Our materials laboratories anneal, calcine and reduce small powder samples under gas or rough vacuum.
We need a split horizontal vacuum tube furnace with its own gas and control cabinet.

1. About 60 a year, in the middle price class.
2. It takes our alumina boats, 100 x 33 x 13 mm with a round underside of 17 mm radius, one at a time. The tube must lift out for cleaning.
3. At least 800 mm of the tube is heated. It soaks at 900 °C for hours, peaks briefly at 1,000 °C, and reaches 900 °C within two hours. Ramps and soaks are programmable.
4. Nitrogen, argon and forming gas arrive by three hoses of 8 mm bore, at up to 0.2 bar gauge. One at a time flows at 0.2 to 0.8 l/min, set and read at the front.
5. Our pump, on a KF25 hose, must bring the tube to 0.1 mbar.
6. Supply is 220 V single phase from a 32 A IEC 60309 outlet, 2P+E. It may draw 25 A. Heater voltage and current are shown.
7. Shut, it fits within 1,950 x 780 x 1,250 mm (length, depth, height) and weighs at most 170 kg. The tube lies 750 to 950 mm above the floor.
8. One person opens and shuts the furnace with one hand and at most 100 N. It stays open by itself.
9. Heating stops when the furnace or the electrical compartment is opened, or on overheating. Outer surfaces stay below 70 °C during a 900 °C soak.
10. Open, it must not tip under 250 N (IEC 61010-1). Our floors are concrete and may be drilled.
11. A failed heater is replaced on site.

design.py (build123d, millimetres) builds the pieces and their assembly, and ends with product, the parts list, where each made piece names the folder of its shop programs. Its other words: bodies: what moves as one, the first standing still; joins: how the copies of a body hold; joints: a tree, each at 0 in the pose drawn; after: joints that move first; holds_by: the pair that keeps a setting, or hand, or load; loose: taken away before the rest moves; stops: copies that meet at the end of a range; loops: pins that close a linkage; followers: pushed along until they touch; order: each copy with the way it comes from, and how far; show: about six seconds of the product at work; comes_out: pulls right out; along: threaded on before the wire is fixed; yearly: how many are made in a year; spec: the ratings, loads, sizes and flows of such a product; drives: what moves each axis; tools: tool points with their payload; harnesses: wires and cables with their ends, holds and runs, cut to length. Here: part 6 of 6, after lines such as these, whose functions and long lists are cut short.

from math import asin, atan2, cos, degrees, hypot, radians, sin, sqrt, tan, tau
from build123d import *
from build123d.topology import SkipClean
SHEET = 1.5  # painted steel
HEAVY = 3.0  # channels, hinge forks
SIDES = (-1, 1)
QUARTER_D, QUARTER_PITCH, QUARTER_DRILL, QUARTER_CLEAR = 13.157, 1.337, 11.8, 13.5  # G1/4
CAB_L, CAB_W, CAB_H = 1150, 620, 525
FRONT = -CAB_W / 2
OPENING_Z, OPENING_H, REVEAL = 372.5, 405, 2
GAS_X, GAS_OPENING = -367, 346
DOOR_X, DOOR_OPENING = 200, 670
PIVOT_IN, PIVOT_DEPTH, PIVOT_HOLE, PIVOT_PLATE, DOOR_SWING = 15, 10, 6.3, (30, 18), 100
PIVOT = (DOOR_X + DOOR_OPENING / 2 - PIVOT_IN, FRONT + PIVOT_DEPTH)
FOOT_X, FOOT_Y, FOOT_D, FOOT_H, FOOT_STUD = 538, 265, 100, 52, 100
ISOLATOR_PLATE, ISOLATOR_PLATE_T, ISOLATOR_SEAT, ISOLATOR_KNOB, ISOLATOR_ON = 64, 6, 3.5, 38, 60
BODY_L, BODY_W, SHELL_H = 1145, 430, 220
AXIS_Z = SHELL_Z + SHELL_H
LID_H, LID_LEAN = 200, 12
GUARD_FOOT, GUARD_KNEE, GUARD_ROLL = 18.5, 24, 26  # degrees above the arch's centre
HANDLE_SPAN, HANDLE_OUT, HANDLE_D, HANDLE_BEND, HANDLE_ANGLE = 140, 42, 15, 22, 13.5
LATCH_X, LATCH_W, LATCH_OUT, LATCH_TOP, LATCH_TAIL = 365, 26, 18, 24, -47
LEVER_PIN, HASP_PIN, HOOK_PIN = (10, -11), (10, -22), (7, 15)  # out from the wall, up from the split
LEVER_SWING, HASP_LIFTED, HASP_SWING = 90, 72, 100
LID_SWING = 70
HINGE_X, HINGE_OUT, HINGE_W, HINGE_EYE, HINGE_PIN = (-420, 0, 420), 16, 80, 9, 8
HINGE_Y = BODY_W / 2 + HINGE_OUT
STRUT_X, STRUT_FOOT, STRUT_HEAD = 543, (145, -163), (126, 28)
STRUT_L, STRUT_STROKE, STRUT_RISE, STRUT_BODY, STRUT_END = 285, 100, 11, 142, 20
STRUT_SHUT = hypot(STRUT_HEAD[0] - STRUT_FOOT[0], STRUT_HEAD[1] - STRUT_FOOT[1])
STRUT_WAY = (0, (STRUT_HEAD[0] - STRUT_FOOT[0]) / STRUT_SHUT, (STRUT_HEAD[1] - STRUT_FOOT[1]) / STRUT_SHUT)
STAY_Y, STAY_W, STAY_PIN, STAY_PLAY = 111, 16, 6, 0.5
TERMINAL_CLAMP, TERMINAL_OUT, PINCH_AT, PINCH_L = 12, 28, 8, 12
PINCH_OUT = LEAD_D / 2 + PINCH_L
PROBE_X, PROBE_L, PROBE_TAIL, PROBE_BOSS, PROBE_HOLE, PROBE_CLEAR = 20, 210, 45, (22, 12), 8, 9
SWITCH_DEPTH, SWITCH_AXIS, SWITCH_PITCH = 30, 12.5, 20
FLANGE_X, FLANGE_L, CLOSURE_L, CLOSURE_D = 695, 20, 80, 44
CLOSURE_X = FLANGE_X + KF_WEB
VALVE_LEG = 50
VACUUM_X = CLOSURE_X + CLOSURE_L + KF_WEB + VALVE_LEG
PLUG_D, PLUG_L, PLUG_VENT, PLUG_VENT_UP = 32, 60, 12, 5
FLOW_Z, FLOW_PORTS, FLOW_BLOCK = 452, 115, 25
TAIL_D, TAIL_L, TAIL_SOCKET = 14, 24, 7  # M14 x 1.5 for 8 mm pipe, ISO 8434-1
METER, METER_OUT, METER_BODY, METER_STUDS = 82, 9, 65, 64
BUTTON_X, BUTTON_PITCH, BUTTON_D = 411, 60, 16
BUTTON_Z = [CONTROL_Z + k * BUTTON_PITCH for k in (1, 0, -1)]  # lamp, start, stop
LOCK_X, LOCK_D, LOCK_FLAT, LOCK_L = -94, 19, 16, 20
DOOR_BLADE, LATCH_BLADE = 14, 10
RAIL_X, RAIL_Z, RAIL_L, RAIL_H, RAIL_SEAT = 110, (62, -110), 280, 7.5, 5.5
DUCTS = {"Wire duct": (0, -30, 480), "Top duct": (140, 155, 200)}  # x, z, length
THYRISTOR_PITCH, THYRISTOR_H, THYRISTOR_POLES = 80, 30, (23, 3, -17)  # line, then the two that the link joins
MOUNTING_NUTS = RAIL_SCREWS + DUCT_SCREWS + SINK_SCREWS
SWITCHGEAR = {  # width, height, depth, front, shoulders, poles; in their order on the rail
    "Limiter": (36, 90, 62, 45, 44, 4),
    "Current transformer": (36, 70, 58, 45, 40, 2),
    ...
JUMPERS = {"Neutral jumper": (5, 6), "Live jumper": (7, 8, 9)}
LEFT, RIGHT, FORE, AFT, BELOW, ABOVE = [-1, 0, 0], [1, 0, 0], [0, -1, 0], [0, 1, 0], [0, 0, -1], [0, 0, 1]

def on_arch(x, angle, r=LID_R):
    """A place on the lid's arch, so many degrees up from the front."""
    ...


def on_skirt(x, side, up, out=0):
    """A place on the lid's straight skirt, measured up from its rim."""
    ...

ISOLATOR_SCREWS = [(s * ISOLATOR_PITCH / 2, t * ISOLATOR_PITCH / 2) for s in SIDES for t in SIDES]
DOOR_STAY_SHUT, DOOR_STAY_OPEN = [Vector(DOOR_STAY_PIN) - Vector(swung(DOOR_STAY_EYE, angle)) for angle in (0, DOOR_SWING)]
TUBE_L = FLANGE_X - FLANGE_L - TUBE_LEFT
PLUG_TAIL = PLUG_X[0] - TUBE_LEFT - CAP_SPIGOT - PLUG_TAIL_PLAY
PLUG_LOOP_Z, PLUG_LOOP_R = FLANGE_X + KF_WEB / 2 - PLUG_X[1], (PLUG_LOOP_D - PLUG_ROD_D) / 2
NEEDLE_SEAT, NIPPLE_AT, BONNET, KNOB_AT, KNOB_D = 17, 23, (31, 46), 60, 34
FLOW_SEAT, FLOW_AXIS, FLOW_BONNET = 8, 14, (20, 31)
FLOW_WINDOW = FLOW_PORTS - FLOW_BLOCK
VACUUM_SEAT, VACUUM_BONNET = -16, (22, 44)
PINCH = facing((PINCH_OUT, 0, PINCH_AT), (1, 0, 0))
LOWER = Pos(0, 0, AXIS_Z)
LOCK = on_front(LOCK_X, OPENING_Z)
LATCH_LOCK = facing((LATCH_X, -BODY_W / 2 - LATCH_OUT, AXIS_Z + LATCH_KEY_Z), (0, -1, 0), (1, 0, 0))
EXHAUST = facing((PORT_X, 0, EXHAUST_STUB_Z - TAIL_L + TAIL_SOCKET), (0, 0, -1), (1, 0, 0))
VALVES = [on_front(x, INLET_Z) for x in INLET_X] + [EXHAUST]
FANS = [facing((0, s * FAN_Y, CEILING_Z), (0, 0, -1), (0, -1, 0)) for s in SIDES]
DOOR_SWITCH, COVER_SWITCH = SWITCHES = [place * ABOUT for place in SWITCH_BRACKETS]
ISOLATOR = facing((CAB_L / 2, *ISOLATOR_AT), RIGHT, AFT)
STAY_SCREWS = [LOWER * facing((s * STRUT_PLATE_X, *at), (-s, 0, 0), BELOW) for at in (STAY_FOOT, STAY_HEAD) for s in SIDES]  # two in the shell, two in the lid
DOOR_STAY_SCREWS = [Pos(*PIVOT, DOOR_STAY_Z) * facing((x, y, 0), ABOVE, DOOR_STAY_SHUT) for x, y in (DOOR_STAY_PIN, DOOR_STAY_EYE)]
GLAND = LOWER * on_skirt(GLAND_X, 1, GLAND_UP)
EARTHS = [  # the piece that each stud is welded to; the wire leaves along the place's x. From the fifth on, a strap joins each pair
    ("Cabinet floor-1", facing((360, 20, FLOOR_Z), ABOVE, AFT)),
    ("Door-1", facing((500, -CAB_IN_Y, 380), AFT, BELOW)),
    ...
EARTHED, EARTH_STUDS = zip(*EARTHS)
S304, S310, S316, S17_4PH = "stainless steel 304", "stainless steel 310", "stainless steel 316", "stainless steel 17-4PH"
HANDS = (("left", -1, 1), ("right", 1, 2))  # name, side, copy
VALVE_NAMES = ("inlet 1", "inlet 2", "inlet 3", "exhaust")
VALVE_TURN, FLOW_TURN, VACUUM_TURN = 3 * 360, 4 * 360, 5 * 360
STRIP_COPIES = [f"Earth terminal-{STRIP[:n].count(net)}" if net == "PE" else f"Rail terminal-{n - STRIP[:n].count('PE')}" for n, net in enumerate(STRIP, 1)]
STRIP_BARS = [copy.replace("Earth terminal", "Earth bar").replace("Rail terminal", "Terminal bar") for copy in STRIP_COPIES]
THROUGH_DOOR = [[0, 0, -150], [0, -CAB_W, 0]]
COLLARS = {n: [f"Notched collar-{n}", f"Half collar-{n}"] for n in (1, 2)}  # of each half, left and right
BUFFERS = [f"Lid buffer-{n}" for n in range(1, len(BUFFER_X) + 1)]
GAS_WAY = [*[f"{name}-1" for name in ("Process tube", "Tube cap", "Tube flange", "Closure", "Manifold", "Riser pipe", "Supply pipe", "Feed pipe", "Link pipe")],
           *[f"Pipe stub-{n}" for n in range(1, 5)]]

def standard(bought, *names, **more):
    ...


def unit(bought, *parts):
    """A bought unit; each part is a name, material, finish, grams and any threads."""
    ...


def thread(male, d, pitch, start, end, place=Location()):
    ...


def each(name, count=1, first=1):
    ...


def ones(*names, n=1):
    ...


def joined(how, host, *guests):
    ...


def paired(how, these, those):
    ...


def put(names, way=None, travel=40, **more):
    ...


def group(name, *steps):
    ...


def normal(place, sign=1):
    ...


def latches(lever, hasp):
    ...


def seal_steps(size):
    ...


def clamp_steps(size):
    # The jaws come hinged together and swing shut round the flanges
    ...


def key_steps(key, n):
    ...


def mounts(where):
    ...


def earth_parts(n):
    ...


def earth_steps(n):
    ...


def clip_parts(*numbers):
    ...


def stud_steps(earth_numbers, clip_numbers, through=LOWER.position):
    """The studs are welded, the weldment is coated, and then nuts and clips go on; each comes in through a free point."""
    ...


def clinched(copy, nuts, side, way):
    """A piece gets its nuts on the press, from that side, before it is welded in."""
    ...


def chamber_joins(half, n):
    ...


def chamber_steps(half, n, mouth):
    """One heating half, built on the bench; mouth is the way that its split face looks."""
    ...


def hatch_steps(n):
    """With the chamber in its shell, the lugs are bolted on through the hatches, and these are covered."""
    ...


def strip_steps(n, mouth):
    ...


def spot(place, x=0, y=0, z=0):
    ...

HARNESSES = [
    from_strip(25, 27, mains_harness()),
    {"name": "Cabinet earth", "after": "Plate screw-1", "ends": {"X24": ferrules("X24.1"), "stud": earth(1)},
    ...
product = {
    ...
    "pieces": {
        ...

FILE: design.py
        **unit("bulkhead nut M14 x 1.5", ("Bulkhead nut", S316, "stainless steel", 6, thread(False, TAIL_D, 1.5, 0, 5))),
        **unit("union nut M14 x 1.5 with ferrule, pipe 8", ("Ferrule nut", S316, "stainless steel", 17, thread(False, TAIL_D, 1.5, 0, -8))),
        **unit("twin-ferrule tee, pipe 8, one port plugged", ("Tee", S316, "stainless steel", 95)),
        **unit("twin-ferrule union, pipe 8", ("Union", S316, "stainless steel", 50)),
        **unit("twin-ferrule weld connector, pipe 8", ("Weld connector", S316, "stainless steel", 35)),
        **unit("centering ring KF40, stainless", ("KF40 ring", S304, "stainless steel", 6)),
        **unit("centering ring KF25, stainless", ("KF25 ring", S304, "stainless steel", 7.6)),
        **standard("ORING 42x5", "KF40 seal", material="rubber FKM", finish="black rubber"),
        **standard("ORING 28x5", "KF25 seal", material="rubber FKM", finish="black rubber"),
        **unit("hinged KF40 clamp with wing nut", ("KF40 jaw", "aluminium", "aluminium", 33), ("KF40 bolt", "zinc steel", "zinc steel", 14)),
        **unit("hinged KF25 clamp with wing nut", ("KF25 jaw", "aluminium", "aluminium", 26), ("KF25 bolt", "zinc steel", "zinc steel", 14)),
        **unit("vacuum angle valve KF25, hand wheel",
               ("Vacuum valve body", S304, "stainless steel", 400, thread(False, 10, 1.5, *VACUUM_BONNET)),
               ("Vacuum valve spindle", S304, "black plastic", 90, thread(True, 10, 1.5, VACUUM_BONNET[0] - 10, VACUUM_BONNET[1]))),
        **unit("pressure gauge 63, -1 to 1 bar, G1/4", ("Gauge case", S316, "stainless steel", 130, thread(True, QUARTER_D, QUARTER_PITCH, 0, -10)), ("Gauge dial", "aluminium", "white paint", 5)),
        **unit("spring relief valve G1/4, opens at 0.3 bar, FKM seat, vacuum-tight", ("Relief valve", S316, "stainless steel", 75, thread(True, QUARTER_D, QUARTER_PITCH, 0, -10))),
        **unit("bonded seal G1/4, 13.7 x 20.6 x 2, stainless with FKM lip", ("Gauge washer", S316, "stainless steel", 2.5)),
        **standard("alumina boat 100 x 33 x 13", "Sample boat", material="ceramic Al2O3", finish="white", grams=45, prop=True),

        **unit("panel mains inlet IEC 60309, 32 A 230 V, 2P+E, flange 75 x 75",
               ("Mains inlet", "PA6", "#2a62b0 plastic", 95), ("Inlet pin", "brass", "nickel", 28), ("Inlet earth pin", "brass", "nickel", 36)),
        **unit("rotary cam switch 32 A, 2 positions 0-1, 3-pole, plate 64 x 64",
               ("Isolator body", "PA6", "black plastic", 165, *[thread(False, 4, 0.7, -SHEET, -SHEET - 12, Pos(x, y)) for x, y in ISOLATOR_SCREWS]),
               ("Isolator plate", "ABS", "#e2c01c plastic", 20), ("Isolator knob", "PA6", "#c0281e plastic", 16)),
        **unit("self-adhesive aluminium notice 80 x 60, printed: THIS SWITCH ALSO STOPS THE FANS. LEAVE IT ON UNTIL THE FURNACE HAS COOLED",
               ("Isolator notice", "aluminium", "#e2c01c paint", 6.5)),
        **unit("self-adhesive aluminium hot-surface sign ISO 7010 W017, side 25", ("Hot sign", "aluminium", "#e2c01c paint", 0.4)),
        **unit("panel temperature controller 96 x 96, programmable, 220 V 5 W, type K input, 4 to 20 mA output, finger-safe terminals",
               ("Controller case", "ABS", "light grey plastic", 280), ("Controller display", "acrylic", "#2e2c30 plastic", 7),
               ("Controller keys", "ABS", "#77767a plastic", 4)),
        **unit("ratchet clamp frame for a 92 x 92 cut-out", ("Controller clamp", "ABS", "grey plastic", 12)),
        **unit("moving-iron panel meter 82 x 82, 250 V or 30/5 A, finger-safe terminals",
               ("Meter case", "ABS", "black plastic", 170, *[thread(True, 3, 0.5, 0, -12, Pos(s * METER_STUDS / 2, s * METER_STUDS / 2)) for s in SIDES]),
               ("Meter dial", "aluminium", "white paint", 12), ("Meter glass", "acrylic", "clear", 5)),
        **unit("signal lamp 16 mm, LED, 230 V AC, red, finger-safe screw terminals", ("Lamp body", "PC", "black plastic", 8, thread(True, BUTTON_D, 1, 0, -12)), ("Lamp lens", "PC", "#7a2634 plastic", 2)),
        **unit("panel push button 16 mm, momentary, 1 NO for start or 1 NC for stop, 250 V 3 A, finger-safe screw terminals",
               ("Button body", "PC", "black plastic", 8, thread(True, BUTTON_D, 1, 0, -12)), ("Start button", "PC", "#3fae86 plastic", 2), ("Stop button", "PC", "#8a2638 plastic", 2)),
        **unit("panel nut M16 x 1", ("Button nut", "PA6", "black plastic", 1, thread(False, BUTTON_D, 1, 0, 4))),
        **unit("axial fan with shaded-pole motor 120 x 120 x 38, ribbed frame, 230 V 20 W, 2700 rpm, 160 m3/h", ("Fan frame", "die-cast aluminium", "black paint", 341), ("Fan rotor", "steel hub with pa6 blades", "dark grey plastic", 209)),
        **unit("wire finger guard 120 with centre plate", ("Fan grille", "steel", "chrome", 75)),
        **unit("safety door switch 31 x 96, 2 NC positive opening, 240 V 3 A, metal case, with gland", ("Lid switch body", "zinc", "red paint", 190)),
        **unit("angled tongue 16 x 3 for a guard interlock, slotted foot", ("Lid switch tongue", S304, "stainless steel", 22)),
        **unit("bimetal disc thermostat, 90 C, opens when hot, 250 V 10 A", ("Jacket thermostat", "bakelite", "black plastic", 6)),
        **unit("cabinet door switch 31 wide, stroke 10, 1 NC 1 NO, 240 V 3 A", ("Door switch body", "zinc", "grey paint", 90), ("Door switch plunger", S304, "stainless steel", 15)),
        **unit("temperature probe K, 6 x 210, G1/4, cable, 1150 C", ("Thermocouple", S310, "stainless steel", 66, thread(True, QUARTER_D, QUARTER_PITCH, 0, -12))),
        **unit("porcelain lead-through terminal with screw clamp, 1 pole, 450 V 57 A, 350 C", ("Element terminal", "porcelain", "white", 24),
               ("Terminal clamp", S304, "stainless steel", 24, thread(False, 5, 0.8, TERMINAL_OUT - 12, TERMINAL_OUT), thread(False, 4, 0.7, TERMINAL_CLAMP / 2 - PINCH_OUT, 1.5 - PINCH_OUT, PINCH))),
        **unit("top-hat rail 35 x 7.5, 280 long", ("DIN rail", "zinc steel", "zinc steel", 95)),
        **unit("residual-current circuit breaker 2-pole C25, 30 mA, 230 V", ("Main breaker", "PA6-GF30 V0", "light grey plastic", 210)),
        **unit("circuit breaker 1P+N C2 230 V, one module", ("Control breaker", "PA6-GF30 V0", "light grey plastic", 100)),
        **unit("contactor 3-pole 25 A, 1 NO auxiliary, coil 220 V AC", ("Contactor", "PA6-GF30 V0", "grey plastic", 370)),
        **unit("rail temperature limiter, type K, latching cut-out, 220 V 3 W", ("Limiter", "PC V0", "light grey plastic", 150)),
        **unit("rail fuse holder 10 x 38 with fast fuse gR 25 A", ("Fuse holder", "PA6-GF30 V0", "white plastic", 60)),
        **unit("rail fuse holder 1P+N 10 x 38, one module, with fuse gG 1 A", ("Meter fuse", "PA6-GF30 V0", "white plastic", 60)),
        **unit("rail current transformer 30/5 A, wound primary", ("Current transformer", "PC V0", "black plastic", 280)),
        **unit("feed-through screw terminal for a top-hat rail, 4 mm2 32 A", ("Rail terminal", "PA6-GF30 V0", "light grey plastic", 4), ("Terminal bar", "brass", "tin", 5)),
        **unit("rail earth terminal 4 mm2, its foot clamped to the rail", ("Earth terminal", "PA6-GF30 V0", "#8fb52a plastic", 4), ("Earth bar", "brass", "tin", 10)),
        **unit("plug-in jumper for rail terminals, 2 poles, 32 A", ("Neutral jumper", "copper", "blue plastic", 2)),
        **unit("plug-in jumper for rail terminals, 3 poles, 32 A", ("Live jumper", "copper", "red plastic", 3)),
        **unit("rail end stop, clip-on", ("End stop", "PA6", "grey plastic", 8)),
        **unit("slotted wiring duct 40 x 40 with cover, 480 long", ("Wire duct", "PVC", "grey plastic", 95), ("Duct cover", "PVC", "grey plastic", 50)),
        **unit("slotted wiring duct 40 x 40 with cover, 200 long", ("Top duct", "PVC", "grey plastic", 40), ("Top duct cover", "PVC", "grey plastic", 21)),
        **unit("thyristor module, two thyristors, 55 A 1200 V",
               ("Thyristor module", "PBT-GF30 V0 on copper", "white plastic", 110, *[thread(False, 5, 0.8, THYRISTOR_H - 10, THYRISTOR_H, Pos(0, y)) for y in THYRISTOR_POLES])),
    },
    "bodies": {
        "frame": ["Cabinet shell-1"],
        "lid": [
            *ones("Lid skin", "Guard", "Handle", "Upper casing", "Upper module", "Conduit gland", "Gland nut", "Lid switch tongue"),
            *ones("Casing end", "Terminal end", "End block", "Lead block", "Front strip", "Rear strip", n=2), *COLLARS[2],
            *each("Casing stud", 4, 5), *each("Casing nut", 4, 5), *each("Tongue screw", 2), *each("Tongue nut", 2), *each("Hot sign", 2),
            *clip_parts(3, 4, 5, 6), *earth_parts(4), *earth_parts(9), *earth_parts(10), *each("Lid rib", 6), "Handle pad-1", *each("Guard nut", 10), *each("Strip nut", 8, 9),
            *ones("Lid end", "Lid hatch wall"), *each("Hatch cover", 2, 3), *each("Hatch nut", 4, 5), *each("Hatch washer", 4, 5), *each("Hatch screw", 4, 5),
            *each("Lid bracket", 8), *each("Lid strut plate", 2), *each("Leaf pad", 3), *each("Guard screw", 10), *each("Handle screw", 2), *each("Handle washer", 4),
            *each("Hinge leaf", 3), *each("Hinge bush", 6), *each("Leaf screw", 9), *each("Latch keeper", 2), *each("Keeper screw", 4),
            *each("Heating coil", 4, 5), *each("Coil bridge", 3, 4), *each("Strip screw", 8, 9),
            *[copy for name in ("Ball stud", "Ball stud nut", "Lead out", "Element terminal", "Terminal clamp", "Pinch screw", "Lug bolt", "Lug washer",
                                   "Terminal stud", "Terminal nut", "Stay screw")
              for copy in each(name, 2, 3)],
        ],
        "door": [
            *ones("Door", "Door bar", "Lock barrel", "Lock nut", "Controller case", "Controller display", "Controller keys", "Controller clamp", "Lamp body", "Lamp lens"),
            *each("Meter case", 2), *each("Meter dial", 2), *each("Meter glass", 2), *each("Meter nut", 4), *each("Button body", 2), *each("Button nut", 3),
            *mounts("door"), *clip_parts(14, 15), *earth_parts(2), "Stay screw-6",
        ],
        "door stay": ["Door stay-1"],
        "lock": ones("Lock plug", "Lock cam", "Cam screw"),
        "door keys": [*each("Door key", 2), "Key ring-1"],
        "latch keys": [*each("Latch key", 2), "Key ring-2"],
        "start": ["Start button-1"],
        "stop": ["Stop button-1"],
        **{f"{hand} lever": [f"Latch lever-{n}"] for hand, _, n in HANDS},
        **{f"{hand} hasp": [f"Latch hasp-{n}"] for hand, _, n in HANDS},
        **{f"{hand} strut rod": [f"Gas spring rod-{n}"] for hand, _, n in HANDS},
        **{f"{hand} strut tube": [f"Gas spring tube-{n}"] for hand, _, n in HANDS},
        **{f"{hand} stay": [f"Lid stay-{n}"] for hand, _, n in HANDS},
        **{name: ones("Valve stem", "Valve knob", n=n) for n, name in enumerate(VALVE_NAMES, 1)},
        "flow needle": ["Rotameter needle-1"],
        "float": ["Rotameter float-1"],
        "vacuum valve": ["Vacuum valve spindle-1"],
        "door switch": ["Door switch plunger-1"],
        "cover switch": ["Door switch plunger-2"],
        "isolator": ["Isolator knob-1"],
        "front fan": ["Fan rotor-1"],
        "rear fan": ["Fan rotor-2"],
    },
    "joins": [
        # TIG seams and stitches; nuts and studs by projection and stud welding
        *chamber_joins("Lower", 1),
        *chamber_joins("Upper", 2),
        *joined("weld", "Cabinet floor-1", ones("Cabinet shell", "Left wall", "Right wall", "Partition", "Stay bracket"), each("Base channel", 2), each("Post", 2), each("Foot weld nut", 4)),
        *joined("weld", "Cabinet shell-1", ones("Left wall", "Right wall", "Partition", "Stay bracket"), each("Top bearer", 2), each("Post", 2), each("Jamb", 3), each("Pivot plate", 2), each("Probe boss", 2)),
        *[join for hand, _, n in HANDS for join in joined("weld", f"{hand.title()} wall-1", ones("Base channel", "Top bearer", n=n))],
        *joined("weld", "Gas panel-1", each("Panel stud", 4)),
        *joined("weld", "Lower shell-1", ones("Shell end", "Shell hatch wall"), each("Shell bracket", 8), each("Shell strut plate", 2), each("Fork pad", 3), each("Spacer", 4), each("Shell pad", 4)),
        *joined("weld", "Anchor rib-1", ones("Shell end", "Lower shell")),
        *joined("weld", "Shell hatch wall-1", each("Rest stud", 3)),
        *joined("weld", "Lid skin-1", ones("Lid end", "Lid hatch wall"), each("Lid bracket", 8), each("Lid strut plate", 2), each("Leaf pad", 3)),
        *joined("weld", "Lower shell-1", each("Shell rib", 6)),
        *joined("weld", "Lid skin-1", each("Lid rib", 6), each("Handle pad")),
        *paired("weld", each("Shell rib", 6) + each("Lid rib", 6), sorted(2 * each("Fork pad", 3)) + sorted(2 * each("Leaf pad", 3))),
        *paired("weld", each("Ball stud nut", 4), each("Shell strut plate", 2) + each("Lid strut plate", 2)),
        *joined("weld", "Manifold-1", each("Manifold cap", 2), each("Pipe stub", 3), each("Riser pipe")),
        *joined("weld", "Process tube-1", ones("Tube cap", "Tube flange"), each("Tube ear", 2)),
        *paired("weld", each("Earth stud", len(EARTHS)), EARTHED),
        *paired("weld", each("Clip stud", 11), ["Shell hatch wall-1", "Lower shell-1", *3 * ["Lid skin-1"], "Lid hatch wall-1", *4 * ["Lower shell-1"], "Shell end-1"]),
        *paired("weld", each("Clip stud", 4, 12), ones("Cabinet floor", "Cabinet shell", "Door", "Door")),
        ["Door bar-1", "Door-1", "weld"],
        ["Weld connector-1", "Tube cap-1", "weld"],
        ["Pipe stub-4", "Closure-1", "weld"],
        # nuts and standoffs are self-clinching: the sheet flows into their undercuts
        *joined("press", "Cabinet shell-1", each("Cover nut", 10), each("Fan nut", 8)),
        *joined("press", "Right wall-1", each("Wall nut", 4)),
        *joined("press", "Partition-1", each("Bracket nut", 4)),
        *joined("press", "Post-1", each("Plate nut", 2)),
        *joined("press", "Post-2", each("Plate nut", 2, 3)),
        *joined("press", "Mounting plate-1", each("Standoff", 4), each("Mounting nut", len(MOUNTING_NUTS))),
        *joined("press", "Switch bracket-1", each("Arm nut", 2)),
        *joined("press", "Switch bracket-2", each("Arm nut", 2, 3)),
        *joined("press", "Lid skin-1", each("Guard nut", 10)),
        *joined("press", "Lower shell-1", each("Latch nut", 4)),
        *joined("press", "Shell hatch wall-1", each("Hatch nut", 4)),
        *joined("press", "Lid hatch wall-1", each("Hatch nut", 4, 5)),
        *joined("press", "Front strip-1", each("Switch nut", 2), each("Thermostat nut", 2)),
        *joined("press", "Front strip-2", each("Tongue nut", 2)),
        *paired("press", each("Strip nut", 16), each("Shell bracket", 8) + each("Lid bracket", 8)),
        *[[f"{name}-1", STRIP_BARS[n - 1], "press"] for name, numbers in JUMPERS.items() for n in numbers],  # sprung pins that plug in
        *paired("press", each("Hinge bush", 6), 2 * each("Hinge leaf", 3)),
        # tie mounts, notice and signs by their own adhesive backs; air collars, lid buffers and lead bush by silicone
        *joined("glue", "Right wall-1", each("Isolator notice")),
        *joined("glue", "Lid skin-1", each("Hot sign", 2)),
        *joined("glue", "Cabinet shell-1", each("Air collar", 2), mounts("ceiling")),
        *joined("glue", "Cabinet floor-1", mounts("floor")),
        *joined("glue", "Mounting plate-1", mounts("plate"), mounts("back")),
        *joined("glue", "Door-1", mounts("door")),
        *joined("glue", "Lower shell-1", each("Lead bush"), BUFFERS, each("Hot sign", 2, 3)),
        # compression fittings: each nut swages its ferrule on the pipe, and can be undone
        *paired("crimp", each("Ferrule nut", 6), [*each("Pipe stub", 3), "Riser pipe-1", "Supply pipe-1", "Pipe stub-4"]),
        *joined("crimp", "Union-1", ones("Supply pipe", "Feed pipe")),
        *joined("crimp", "Tee-1", ones("Feed pipe", "Link pipe")),
        ["Link pipe-1", "Weld connector-1", "crimp"],
        *joined("rests", "Process tube-1", each("Tube plug", 2), each("Sample boat")),
        *joined("clamp", "DIN rail-1", each("End stop", 2)),
        *joined("clamp", "DIN rail-2", each("End stop", 2, 3)),
        *joined("clamp", "Closure-1", each("KF40 jaw", 2), each("KF25 jaw", 2)),
        *joined("clamp", "Tube flange-1", each("KF40 jaw", 2)),
        *joined("clamp", "Vacuum valve body-1", each("KF25 jaw", 2)),
        *paired("clamp", ones("KF40 bolt", "KF25 bolt", "Controller clamp"), ones("KF40 jaw", "KF25 jaw", "Controller case")),
        # windows, keys and scales come fitted in their instruments
        *joined("glue", "Controller case-1", ones("Controller display", "Controller keys")),
        *joined("glue", "Rotameter body-1", ones("Rotameter scale", "Rotameter cover")),
        *paired("glue", each("Meter dial", 2) + each("Meter glass", 2), 2 * each("Meter case", 2)),
        *joined("linked", "Key ring-1", each("Door key", 2)),
        *joined("linked", "Key ring-2", each("Latch key", 2)),
    ],
    "joints": [
        {"name": "lid", "type": "hinge", "on": "frame", "moves": "lid", "at": [0, HINGE_Y, AXIS_Z], "axis": LEFT, "range": [0, LID_SWING],
         "after": latches(LEVER_SWING, HASP_SWING), "holds_by": ["Gas spring tube-1", "Gas spring rod-1"]},
        *[joint for hand, s, n in HANDS for joint in (
            # Shut, a latch holds itself 0.9 past centre; the lever is raised first, and the hasp then swings off its keeper
            {"name": f"{hand} lever", "type": "hinge", "on": "frame", "moves": f"{hand} lever", "axis": LEFT, "range": [0, LEVER_SWING],
             "at": [s * LATCH_X, -BODY_W / 2 - LEVER_PIN[0], AXIS_Z + LEVER_PIN[1]], "after": {f"{hand} hasp": HASP_SWING}, "holds_by": "hand"},
            {"name": f"{hand} hasp", "type": "hinge", "on": f"{hand} lever", "moves": f"{hand} hasp", "axis": RIGHT, "range": [0, HASP_SWING],  # its whole swing is free once the keeper is away
             "at": [s * LATCH_X, -BODY_W / 2 - HASP_PIN[0], AXIS_Z + HASP_PIN[1]], "after": {"lid": LID_SWING}, "holds_by": "hand"},
            {"name": f"{hand} strut swing", "type": "hinge", "on": "frame", "moves": f"{hand} strut rod", "axis": LEFT,
             "at": [s * STRUT_X, STRUT_FOOT[0], AXIS_Z + STRUT_FOOT[1]]},
            {"name": f"{hand} strut stroke", "type": "slide", "on": f"{hand} strut rod", "moves": f"{hand} strut tube", "axis": STRUT_WAY,
             "at": [s * STRUT_X, STRUT_FOOT[0], AXIS_Z + STRUT_FOOT[1]], "range": [STRUT_L - STRUT_STROKE - STRUT_SHUT, STRUT_L - STRUT_SHUT]},
            {"name": f"{hand} stay", "type": "hinge", "on": "lid", "moves": f"{hand} stay", "axis": LEFT, "at": spot(STAY_SCREWS[n + 1], z=STAY_PLAY + HEAVY / 2)},
        )],
        {"name": "door", "type": "hinge", "on": "frame", "moves": "door", "at": [*PIVOT, OPENING_Z], "axis": ABOVE, "range": [0, DOOR_SWING], "after": {"lock": 90}},
        {"name": "door stay", "type": "hinge", "on": "door", "moves": "door stay", "axis": ABOVE, "at": spot(DOOR_STAY_SCREWS[1], z=STAY_PLAY + HEAVY / 2)},
        {"name": "door switch", "type": "slide", "on": "frame", "moves": "door switch", "at": spot(DOOR_SWITCH, z=SWITCH_AXIS), "axis": FORE, "range": [-2, 8]},
        # The rear cover keeps this one pressed, 2 short of its end
        {"name": "cover switch", "type": "slide", "on": "frame", "moves": "cover switch", "at": spot(COVER_SWITCH, z=SWITCH_AXIS), "axis": FORE, "range": [0, 2]},
        {"name": "isolator", "type": "hinge", "on": "frame", "moves": "isolator", "at": spot(ISOLATOR), "axis": LEFT, "range": [0, ISOLATOR_ON],
         "holds_by": ["Isolator body-1", "Isolator knob-1"]},
        {"name": "lock", "type": "hinge", "on": "door", "moves": "lock", "at": [LOCK_X, FRONT, OPENING_Z], "axis": FORE, "range": [0, 90], "holds_by": ["Lock barrel-1", "Lock plug-1"]},
        {"name": "door keys", "type": "slide", "on": "lock", "moves": "door keys", "at": list(LOCK.position), "axis": FORE, "range": [0, 2 * DOOR_BLADE], "comes_out": True},
        # The key turns in the right latch's lock before it comes out
        {"name": "latch keys", "type": "slide", "on": "right lever", "moves": "latch keys", "at": list(LATCH_LOCK.position), "axis": FORE, "range": [0, 6 * LATCH_BLADE], "loose": True},
        *[{"name": name, "type": "slide", "on": "door", "moves": name, "at": [BUTTON_X, FRONT, z], "axis": AFT, "range": [0, 2]} for name, z in zip(("start", "stop"), BUTTON_Z[1:])],
        *[{"name": name, "type": "screw", "on": "frame", "moves": name, "at": list(place.position), "axis": normal(place), "pitch": 1, "range": [0, VALVE_TURN]}
          for name, place in zip(VALVE_NAMES, VALVES)],
        {"name": "flow needle", "type": "screw", "on": "frame", "moves": "flow needle", "at": [GAS_X, FRONT, FLOW_Z - FLOW_PORTS / 2], "axis": FORE, "pitch": 0.75, "range": [0, FLOW_TURN]},
        {"name": "float", "type": "slide", "on": "frame", "moves": "float", "at": [GAS_X, FRONT - FLOW_AXIS, FLOW_Z], "axis": ABOVE, "range": [0, FLOW_WINDOW - 2], "holds_by": "load"},
        {"name": "vacuum valve", "type": "screw", "on": "frame", "moves": "vacuum valve", "at": [VACUUM_X, 0, AXIS_Z], "axis": ABOVE, "pitch": 1.5, "range": [0, VACUUM_TURN]},
        *[{"name": name, "type": "hinge", "on": "frame", "moves": name, "at": list(place.position), "axis": BELOW} for name, place in zip(("front fan", "rear fan"), FANS)],
    ],
    "stops": [
        *[{"joint": "lid", "at": 0, "between": ["Lid skin-1", buffer]} for buffer in BUFFERS],
        *[{"joint": "lid", "at": LID_SWING, "between": ones("Lid stay", "Stay screw", n=n)} for n in (1, 2)],
        {"joint": "door", "at": 0, "between": ["Door-1", "Jamb-3"]},
        {"joint": "door", "at": DOOR_SWING, "between": ["Door stay-1", "Stay screw-5"]},
    ],
    "loops": [
        *[loop for hand, s, n in HANDS for loop in (
            {"between": [f"{hand} strut tube", "lid"], "type": "ball", "at": [s * STRUT_X, STRUT_HEAD[0], AXIS_Z + STRUT_HEAD[1]], "axis": RIGHT},
            {"between": [f"{hand} stay", "frame"], "type": "slot", "at": spot(STAY_SCREWS[n - 1], z=STAY_PLAY + HEAVY / 2), "axis": RIGHT, "along": BELOW},
        )],
        {"between": ["door stay", "frame"], "type": "slot", "at": spot(DOOR_STAY_SCREWS[0], z=STAY_PLAY + HEAVY / 2), "axis": ABOVE, "along": list(DOOR_STAY_SHUT.normalized())},
    ],
    "followers": [{"joint": "door switch", "between": ["Door switch plunger-1", "Door-1"], "toward": 1}],
    "drives": [{"joint": name, "by": ones("Fan frame", "Fan rotor", n=n), "rated": 0.015, "peak": 0.02, "speed": 2700 * 6, "brake": False}
               for n, name in enumerate(("front fan", "rear fan"), 1)],
    "tools": [{"on": "Process tube-1", "at": [0, 0, AXIS_Z], "payload_kg": 0.5}],
    # Supply: 220 V single phase, 20 A; from the 32 A inlet through the isolator to terminals 25 to 27, 4 mm2 (Mains).
    # Heating, 19.3 A, 4 mm2: main breaker Q1, contactor K1, fast fuse F1, thyristors, current transformer T1 (Panel);
    #   lead bush, lower coils, socket (Furnace); plug, conduit round the hinge, upper coils (Lid); back through K1 and Q1.
    # Control, 220 V, 0.5 A, 0.75 mm2: breaker Q2, tapped off both poles of Q1 in 4 mm2, gives live and neutral to limiter B1 and trigger board (Panel),
    #   lamp and controller (Door), and both fans (Fans).
    # Coil of K1: stop button, start button with K1's holding contact across it (Door), lid switch and jacket thermostat (Furnace),
    #   the switches of door and rear cover (Door switch) and B1 in series. The fans run on when any of them opens.
    # Signals: one type K probe to the controller, whose 4 to 20 mA go to the trigger board (Signals); the other to B1 (Limiter probe);
    #   gate and cathode pairs from the board to the thyristors (Gate 1, Gate 2).
    # Meters: the voltmeter lies across the coils, both its leads behind K1 and through holder F2; the ammeter on T1 (Door).
    # Earth: a terminal and a stud each for cabinet, door, lower shell and lid; the plate through its rail; straps to the tube, both casings and the rear cover.
    #   Strips and guard are bonded by their screws and clinched nuts, the hatch covers by toothed washers;
    #   the gas panel, which has nothing live behind it, by its pipes. The handle is insulated.
    "harnesses": HARNESSES,
    "order": [
        group("cabinet hood",
              put("Cabinet shell-1"),
              put(each("Cover nut", 10), FORE),
              put(each("Fan nut", 8), ABOVE),
              put(each("Top bearer", 2) + each("Probe boss", 2), BELOW),
              put(each("Jamb", 3) + each("Pivot plate", 2), AFT)),
        put("Cabinet floor-1"),
        put(each("Foot weld nut", 4), BELOW),
        put([*each("Base channel", 2), "Stay bracket-1"], ABOVE),
        *clinched("Partition-1", each("Bracket nut", 4), LEFT, ABOVE),
        *[step for n in (1, 2) for step in clinched(f"Post-{n}", each("Plate nut", 2, 2 * n - 1), AFT, ABOVE)],
        put("@cabinet hood", ABOVE, CAB_H + 10),
        put("Left wall-1", LEFT),
        *clinched("Right wall-1", each("Wall nut", 4), LEFT, RIGHT),
        *stud_steps((1, 12), (12, 13), through=(DOOR_X, 2 * FRONT, OPENING_Z)),
        *[step for n in range(1, 5) for step in (
            group(f"foot {n}", put(ones("Foot stud", "Foot pad", n=n)), put(f"Foot lock nut-{n}", ABOVE, FOOT_STUD)),
            put(f"@foot {n}", BELOW, FOOT_STUD))],
        put("Pipe grommet-1", LEFT),
        put(each("Air collar", 2), ABOVE),
        put(each("Fan frame", 2) + each("Fan rotor", 2), path=THROUGH_DOOR),
        put(each("Fan grille", 2), path=THROUGH_DOOR),
        put(each("Fan washer", 8), path=THROUGH_DOOR),
        put(each("Fan screw", 8), path=THROUGH_DOOR),
        put(mounts("ceiling"), path=[[30, 0, -150], THROUGH_DOOR[1]]),
        put(mounts("floor"), path=[[0, 0, 150], THROUGH_DOOR[1]]),

        group("electrics",
              put("Mounting plate-1"),
              put(each("Standoff", 4) + each("Mounting nut", len(MOUNTING_NUTS)) + mounts("back"), AFT),
              put([*each("DIN rail", 2), *ones(*DUCTS, "Heat sink", "Trigger board"), *mounts("plate")], FORE),
              put(each("Rail screw", 4) + each("Duct screw", 6) + each("Sink screw", 4) + each("Shield pillar", 4), FORE, 60),
              put("Board shield-1", FORE),
              put(each("Board screw", 4), FORE),
              put("Thyristor module-1", FORE),
              put(["Thyristor link-1", *each("Thyristor screw", 2)], FORE),
              put(each("Lug washer", 3, 5), FORE),
              put(each("Pole screw", 3), FORE),
              *[put(copy, RIGHT, RAIL_L) for copy in ["End stop-1", *ones(*SWITCHGEAR), "End stop-2", "End stop-3", *map(list, zip(STRIP_COPIES, STRIP_BARS)), "End stop-4"]],
              *[put(copy, FORE) for copy in ones(*JUMPERS)]),
        put("@electrics", FORE, 450),
        put(each("Plate screw", 4), FORE),
        put(ones("Duct cover", "Top duct cover"), FORE),
        put(["Mains inlet-1", *each("Inlet pin", 2), "Inlet earth pin-1"], RIGHT),
        put(each("Wall screw", 4), RIGHT, 60),
        put("Isolator body-1", LEFT),
        put(ones("Isolator plate", "Isolator knob"), RIGHT),
        put(each("Isolator screw", 4), RIGHT),
        group("cover switch",
              put("Switch bracket-2"),
              put(each("Arm nut", 2, 3), ABOVE),
              put(ones("Door switch body", "Door switch plunger", n=2), BELOW),
              put(each("Switch screw", 2, 3), BELOW)),
        *[put(copies, path=[[120, 0, 0], [0, CAB_W, 0]]) for copies in ("@cover switch", each("Bracket washer", 2, 3), each("Bracket screw", 2, 3))],
        group("door switch",
              put("Switch bracket-1"),
              put(each("Arm nut", 2), BELOW),
              put(ones("Door switch body", "Door switch plunger"), ABOVE),
              put(each("Switch screw", 2), ABOVE)),
        put("@door switch", path=[[80, 0, 0], THROUGH_DOOR[1]]),
        put(each("Bracket washer", 2), path=[[120, 0, 0], THROUGH_DOOR[1]]),
        put(each("Bracket screw", 2), path=[[120, 0, 0], THROUGH_DOOR[1]]),

        group("manifold",
              put("Manifold-1"),
              put(each("Pipe stub", 3), FORE),
              put("Riser pipe-1", ABOVE),
              put("Manifold cap-1", LEFT),
              put("Manifold cap-2", RIGHT)),
        group("gas panel",
              put("Gas panel-1"),
              put(each("Panel stud", 4), AFT),
              put(each("Panel sleeve", 4), AFT),
              *[put(ones("Valve body", "Valve stem", "Valve knob", n=n), FORE) for n in (1, 2, 3)],
              put(ones("Rotameter body", "Rotameter scale", "Rotameter glass", "Rotameter float", "Rotameter cover", "Rotameter needle"), FORE),
              put(each("Bulkhead nut", 5), AFT),
              put(each("Ferrule nut", 5), AFT),
              put("@manifold", AFT)),
        put("@gas panel", FORE, 100),
        put(each("Panel nut", 4), AFT),
        put("Supply pipe-1", AFT),
        put("Union-1", path=[[-20, 0, 0], [0, 0, -80], [60, CAB_W, 0]]),
        put("Feed pipe-1", LEFT, 80),

        *chamber_steps("Lower", 1, ABOVE),
        group("lower half",
              put("Lower shell-1"),
              put(each("Latch nut", 4), AFT),
              put(each("Shell pad", 4), ABOVE),
              put(each("Spacer", 4), BELOW),
              *[step for n, way in enumerate(4 * [AFT] + 4 * [FORE], 1) for step in clinched(f"Shell bracket-{n}", f"Strip nut-{n}", BELOW, way)],
              put(each("Fork pad", 3), FORE),
              put(each("Shell strut plate", 2) + each("Shell rib", 6), FORE),
              put("Ball stud nut-1", LEFT),
              put("Ball stud nut-2", RIGHT),
              put("Anchor rib-1", LEFT),
              put("Shell end-1", LEFT),
              *clinched("Shell hatch wall-1", each("Hatch nut", 4), LEFT, RIGHT),
              put(each("Rest stud", 3), RIGHT),
              *earth_steps(6)[:1],
              *stud_steps((3, 8), (1, 2, *range(7, 12))),
              *earth_steps(6)[1:],
              *[put(copy, [-s, 0, 0]) for _, s, n in HANDS for copy in ones("Ball stud", "Lid stay", "Stay screw", n=n)],
              put("Lead bush-1", ABOVE),
              put(each("Anchor pillar", 2), ABOVE),
              put("Lid socket-1", AFT),
              put("Socket nut-1", path=[[0, -20, 0], [0, -110, 80], [0, 0, 150]]),
              *[put(ones("Latch base", "Latch lever", "Latch hasp", n=n), FORE) for n in (1, 2)],
              # The levers are raised for their screws
              put(each("Latch screw", 4), FORE, aside={copy: [0, -30, 40] for copy in each("Latch lever", 2) + each("Latch hasp", 2)}),
              put(each("Hinge fork", 3), AFT),
              put(each("Fork screw", 12), AFT)),
        put("@lower half", ABOVE, 60),  # still empty, 18 kg
        *[put(each(name, 2, 2 * n - 1), path=[[0, 0, -120], [-30 * s, 0, 0], [0, CAB_W, 0]]) for _, s, n in HANDS for name in ("Shell washer", "Shell bolt")],
        put("@Lower chamber", ABOVE, 180),
        *hatch_steps(1),
        group("front strip 1",
              put("Front strip-1"),
              put(each("Switch nut", 2) + each("Thermostat nut", 2), ABOVE),
              put(ones("Lid switch body", "Jacket thermostat"), BELOW),
              put(each("Interlock screw", 2) + each("Thermostat screw", 2), BELOW)),
        *strip_steps(1, ABOVE),
        put(BUFFERS, ABOVE),
        *[put(copies, RIGHT) for copies in ("Tube rest-1", each("Rest washer", 3), each("Rest nut", 3))],
        put(each("Thermocouple", 2), path=[[0, 0, -PROBE_L - 60], THROUGH_DOOR[1]]),

        group("tube",
              put("Process tube-1"),
              put("Tube cap-1", LEFT),
              put("Tube flange-1", RIGHT),
              put("Tube ear-1", FORE),
              put("Tube ear-2", AFT),
              put("Weld connector-1", LEFT),
              *earth_steps(5),
              put("Link pipe-1", LEFT),
              put("Tee-1", LEFT)),
        put("@tube", ABOVE),
        put(each("Anchor bolt", 2), ABOVE),

        *chamber_steps("Upper", 2, BELOW),
        group("front strip 2", put("Front strip-2"), put(each("Tongue nut", 2), ABOVE), put("Lid switch tongue-1", BELOW), put(each("Tongue screw", 2), BELOW)),
        group("lid",
              put("Lid skin-1"),
              put(each("Guard nut", 10)[::2], normal(on_arch(0, GUARD_FOOT), -1)),
              put(each("Guard nut", 10)[1::2], normal(on_arch(0, 180 - GUARD_FOOT), -1)),
              *[step for n, way in enumerate(4 * [FORE] + 4 * [AFT], 1) for step in clinched(f"Lid bracket-{n}", f"Strip nut-{8 + n}", ABOVE, way)],
              put(each("Leaf pad", 3) + each("Lid strut plate", 2), FORE),
              put(each("Lid rib", 6), FORE),
              put("Handle pad-1", AFT),
              put("Ball stud nut-3", LEFT),
              put("Ball stud nut-4", RIGHT),
              put("Lid end-1", LEFT),
              *clinched("Lid hatch wall-1", each("Hatch nut", 4, 5), LEFT, RIGHT),
              *stud_steps((4, 10), (3, 4, 5, 6)),
              *[put(copy, [-s, 0, 0]) for _, s, n in HANDS for copy in ones("Ball stud", "Stay screw", n=n + 2)],
              put(each("Handle washer", 2), FORE),
              put(["Handle-1", *each("Latch keeper", 2)], FORE),
              put(each("Handle washer", 2, 3), normal(on_arch(0, HANDLE_ANGLE), -1)),
              put(each("Handle screw", 2), normal(on_arch(0, HANDLE_ANGLE), -1)),
              put(each("Keeper screw", 4), normal(on_skirt(0, -1, 0), -1)),
              put("Conduit gland-1", normal(GLAND)),
              put("Gland nut-1", path=[list(Vector(normal(GLAND)) * -10), [0, -30, 0]]),
              put(each("Hinge leaf", 3), AFT),
              put(each("Hinge bush", 3), LEFT),
              put(each("Hinge bush", 3, 4), RIGHT),
              put(each("Leaf screw", 9), normal(on_skirt(0, 1, 0))),
              put("@Upper chamber", BELOW, 180),
              *hatch_steps(2),
              *strip_steps(2, BELOW)),
        *[put(ones("Gas spring rod", "Gas spring tube", n=n), path=[[-9 * s, 0, 0], [0, 0, 200]]) for _, s, n in HANDS],

        # The hasps hang open; the gas springs' heads and the stays' upper screws go on once the lid is hinged and raised
        put("@lid", ABOVE, 60, aside={**{f"Gas spring tube-{n}": [-9 * s, 0, 0] for _, s, n in HANDS}, **{copy: [0, 0, -20] for copy in each("Lid stay", 2)},
                                      **{copy: [0, -15, 2] for copy in each("Latch hasp", 2)}}),
        put(each("Hinge washer", 6), AFT),
        put(each("Hinge pin", 3), LEFT, HINGE_W + 10),
        put(each("Pin clip", 6), AFT),
        put("Lid plug-1", AFT),
        put("Guard-1", ABOVE, LID_H),
        put(each("Guard screw", 10)[::2], normal(on_arch(0, GUARD_FOOT)), 10),
        put(each("Guard screw", 10)[1::2], normal(on_arch(0, 180 - GUARD_FOOT)), 10),

        *[group(f"plug {n}", put(rod), *[put(copy, LEFT, PLUG_TAIL + 2 * PLUG_L) for copy in (f"Plug nut-{2 * n - 1}", f"Tube plug-{n}", f"Plug nut-{2 * n}")])
          for n, rod in enumerate(ones("Plug hook", "Plug rod"), 1)],
        put("@plug 1", RIGHT, TUBE_L + 2 * FLANGE_L),
        put("Sample boat-1", RIGHT, FLANGE_X + 60),
        put("@plug 2", RIGHT, PLUG_LOOP_Z + 20),
        group("closure",
              put("Closure-1"),
              put("Pipe stub-4", BELOW),
              put("Ferrule nut-6", BELOW),
              put(ones("Valve body", "Valve stem", "Valve knob", n=4), BELOW),
              put("Gauge washer-1", ABOVE),
              put(ones("Gauge case", "Gauge dial"), ABOVE),
              put("Gauge washer-2", AFT),
              put("Relief valve-1", AFT)),
        *seal_steps(40),
        put("@closure", RIGHT),
        *clamp_steps(40),
        *seal_steps(25),
        put(ones("Vacuum valve body", "Vacuum valve spindle"), RIGHT),
        *clamp_steps(25),

        group("door",
              put("Door-1"),
              put("Door bar-1", AFT),
              *stud_steps((2,), (14, 15), through=(DOOR_X, 0, OPENING_Z)),
              put(ones("Lock barrel", "Lock plug"), FORE),
              put("Lock nut-1", AFT),
              put(ones("Controller case", "Controller display", "Controller keys"), FORE, 100),
              put("Controller clamp-1", AFT, 100),
              *[put(ones("Meter case", "Meter dial", "Meter glass", n=n), FORE, 70) for n in (1, 2)],
              put(ones("Lamp body", "Lamp lens"), FORE),
              put(ones("Button body", "Start button"), FORE),
              put(["Button body-2", "Stop button-1"], FORE),
              put(each("Meter nut", 4) + each("Button nut", 3) + mounts("door"), AFT)),
        put("Pivot washer-1", FORE),  # it carries the door; the upper reveal stays free
        put("@door", FORE, 120),
        put("Pivot screw-1", ABOVE),
        put("Pivot screw-2", BELOW),
        *[put(copies, path=[[0, 0, 20], [0, 150, 0], [0, 0, OPENING_H - 40], [0, CAB_W, 0]]) for copies in ("Door stay-1", each("Stay screw", 2, 5))],
        *[put(copy, path=[[0, 30, 0], [70, 0, OPENING_H / 2 - 10], [0, CAB_W, 0]]) for copy in ones("Lock cam", "Cam screw")],
        group("cover", put("Rear cover-1"), *earth_steps(11)),
        put("@cover", AFT),
        put(each("Cover screw", 10), AFT),
        put(each("Hot sign", 4), FORE),
        put("Isolator notice-1", RIGHT),
        *key_steps("Door key", 1),
        *key_steps("Latch key", 2),
    ],
    "show": [
        {"move": {"latch keys": 6 * LATCH_BLADE}, "seconds": 0.2},
        {"move": latches(LEVER_SWING, HASP_LIFTED), "seconds": 0.3},
        {"move": latches(LEVER_SWING, HASP_SWING), "seconds": 0.2},
        {"move": {"lid": LID_SWING, "lock": 90}, "seconds": 1.3},
        {"move": {"door": 90}, "seconds": 0.7},
        {"move": {"lid": 0, "door": 0}, "seconds": 1.2},
        {"move": latches(LEVER_SWING, HASP_LIFTED), "seconds": 0.2},
        {"move": {"lock": 0, **latches(0, 0)}, "seconds": 0.3},
        {"move": {"latch keys": 0, "vacuum valve": VACUUM_TURN}, "seconds": 0.4},
        {"move": {"vacuum valve": 0, "isolator": ISOLATOR_ON}, "seconds": 0.4},
        {"light": True, "seconds": 0.2},
        {"move": {"inlet 1": VALVE_TURN, "exhaust": VALVE_TURN, "flow needle": 720, "float": FLOW_WINDOW / 2, "start": 2, "front fan": 3600, "rear fan": 3600}, "seconds": 0.8},
        {"move": {"start": 0, "front fan": 5400, "rear fan": 5400}, "seconds": 0.4, "steady": True},
    ],
    "spec": {
        "size": [1746, 700, 1095],
        "grams": 135000,
        "volts": 220, "watts": 4300, "range_c": [20, 1100], "mbar": 0.1, "bar": 0.2,  # 1100 C is the peak and 1000 C continuous; the 310 tube is a wear part
        "hot": {**{copy: 1150 for copy in each("Heating coil", 8) + each("Coil bridge", 6)},
                **{copy: 200 for copy in each("Lead out", 4)}},  # an estimate for their terminals; their inner ends are as hot as the coils
        "loads": [{"on": "Handle-1", "newtons": 150, "way": ABOVE, "at": spot(LOWER * on_arch(0, HANDLE_ANGLE), z=HANDLE_OUT)},
                  {"in": "Process tube-1", "bar": 1}],  # under vacuum this bar presses from outside
        "vacuum": [*GAS_WAY, *ones("Rotameter body", "Rotameter glass")],  # the gas line is pumped down as far as the inlet valves
        "wetted": GAS_WAY,
        "meets": ["N2", "Ar", "forming gas"],
        "mates": [
            ["Tube flange-1", "KF40 flange", [FLANGE_X, 0, AXIS_Z], RIGHT],
            ["Closure-1", "KF40 flange", [CLOSURE_X, 0, AXIS_Z], LEFT],
            ["Closure-1", "KF25 flange", [CLOSURE_X + CLOSURE_L, 0, AXIS_Z], RIGHT],
            ["Vacuum valve body-1", "KF25 flange", [VACUUM_X, 0, AXIS_Z - VALVE_LEG], BELOW],
        ],
        "flows": [{"of": "nitrogen", "bar": 0.2, "bore": 2, "in": list((VALVES[0] * Pos(0, -38, NIPPLE_AT)).position), "out": list((EXHAUST * Pos(0, -38, NIPPLE_AT)).position),
                   "open": {"inlet 1": VALVE_TURN, "flow needle": FLOW_TURN, "exhaust": VALVE_TURN}, "shut": {"inlet 1": 0}}],
    },
}
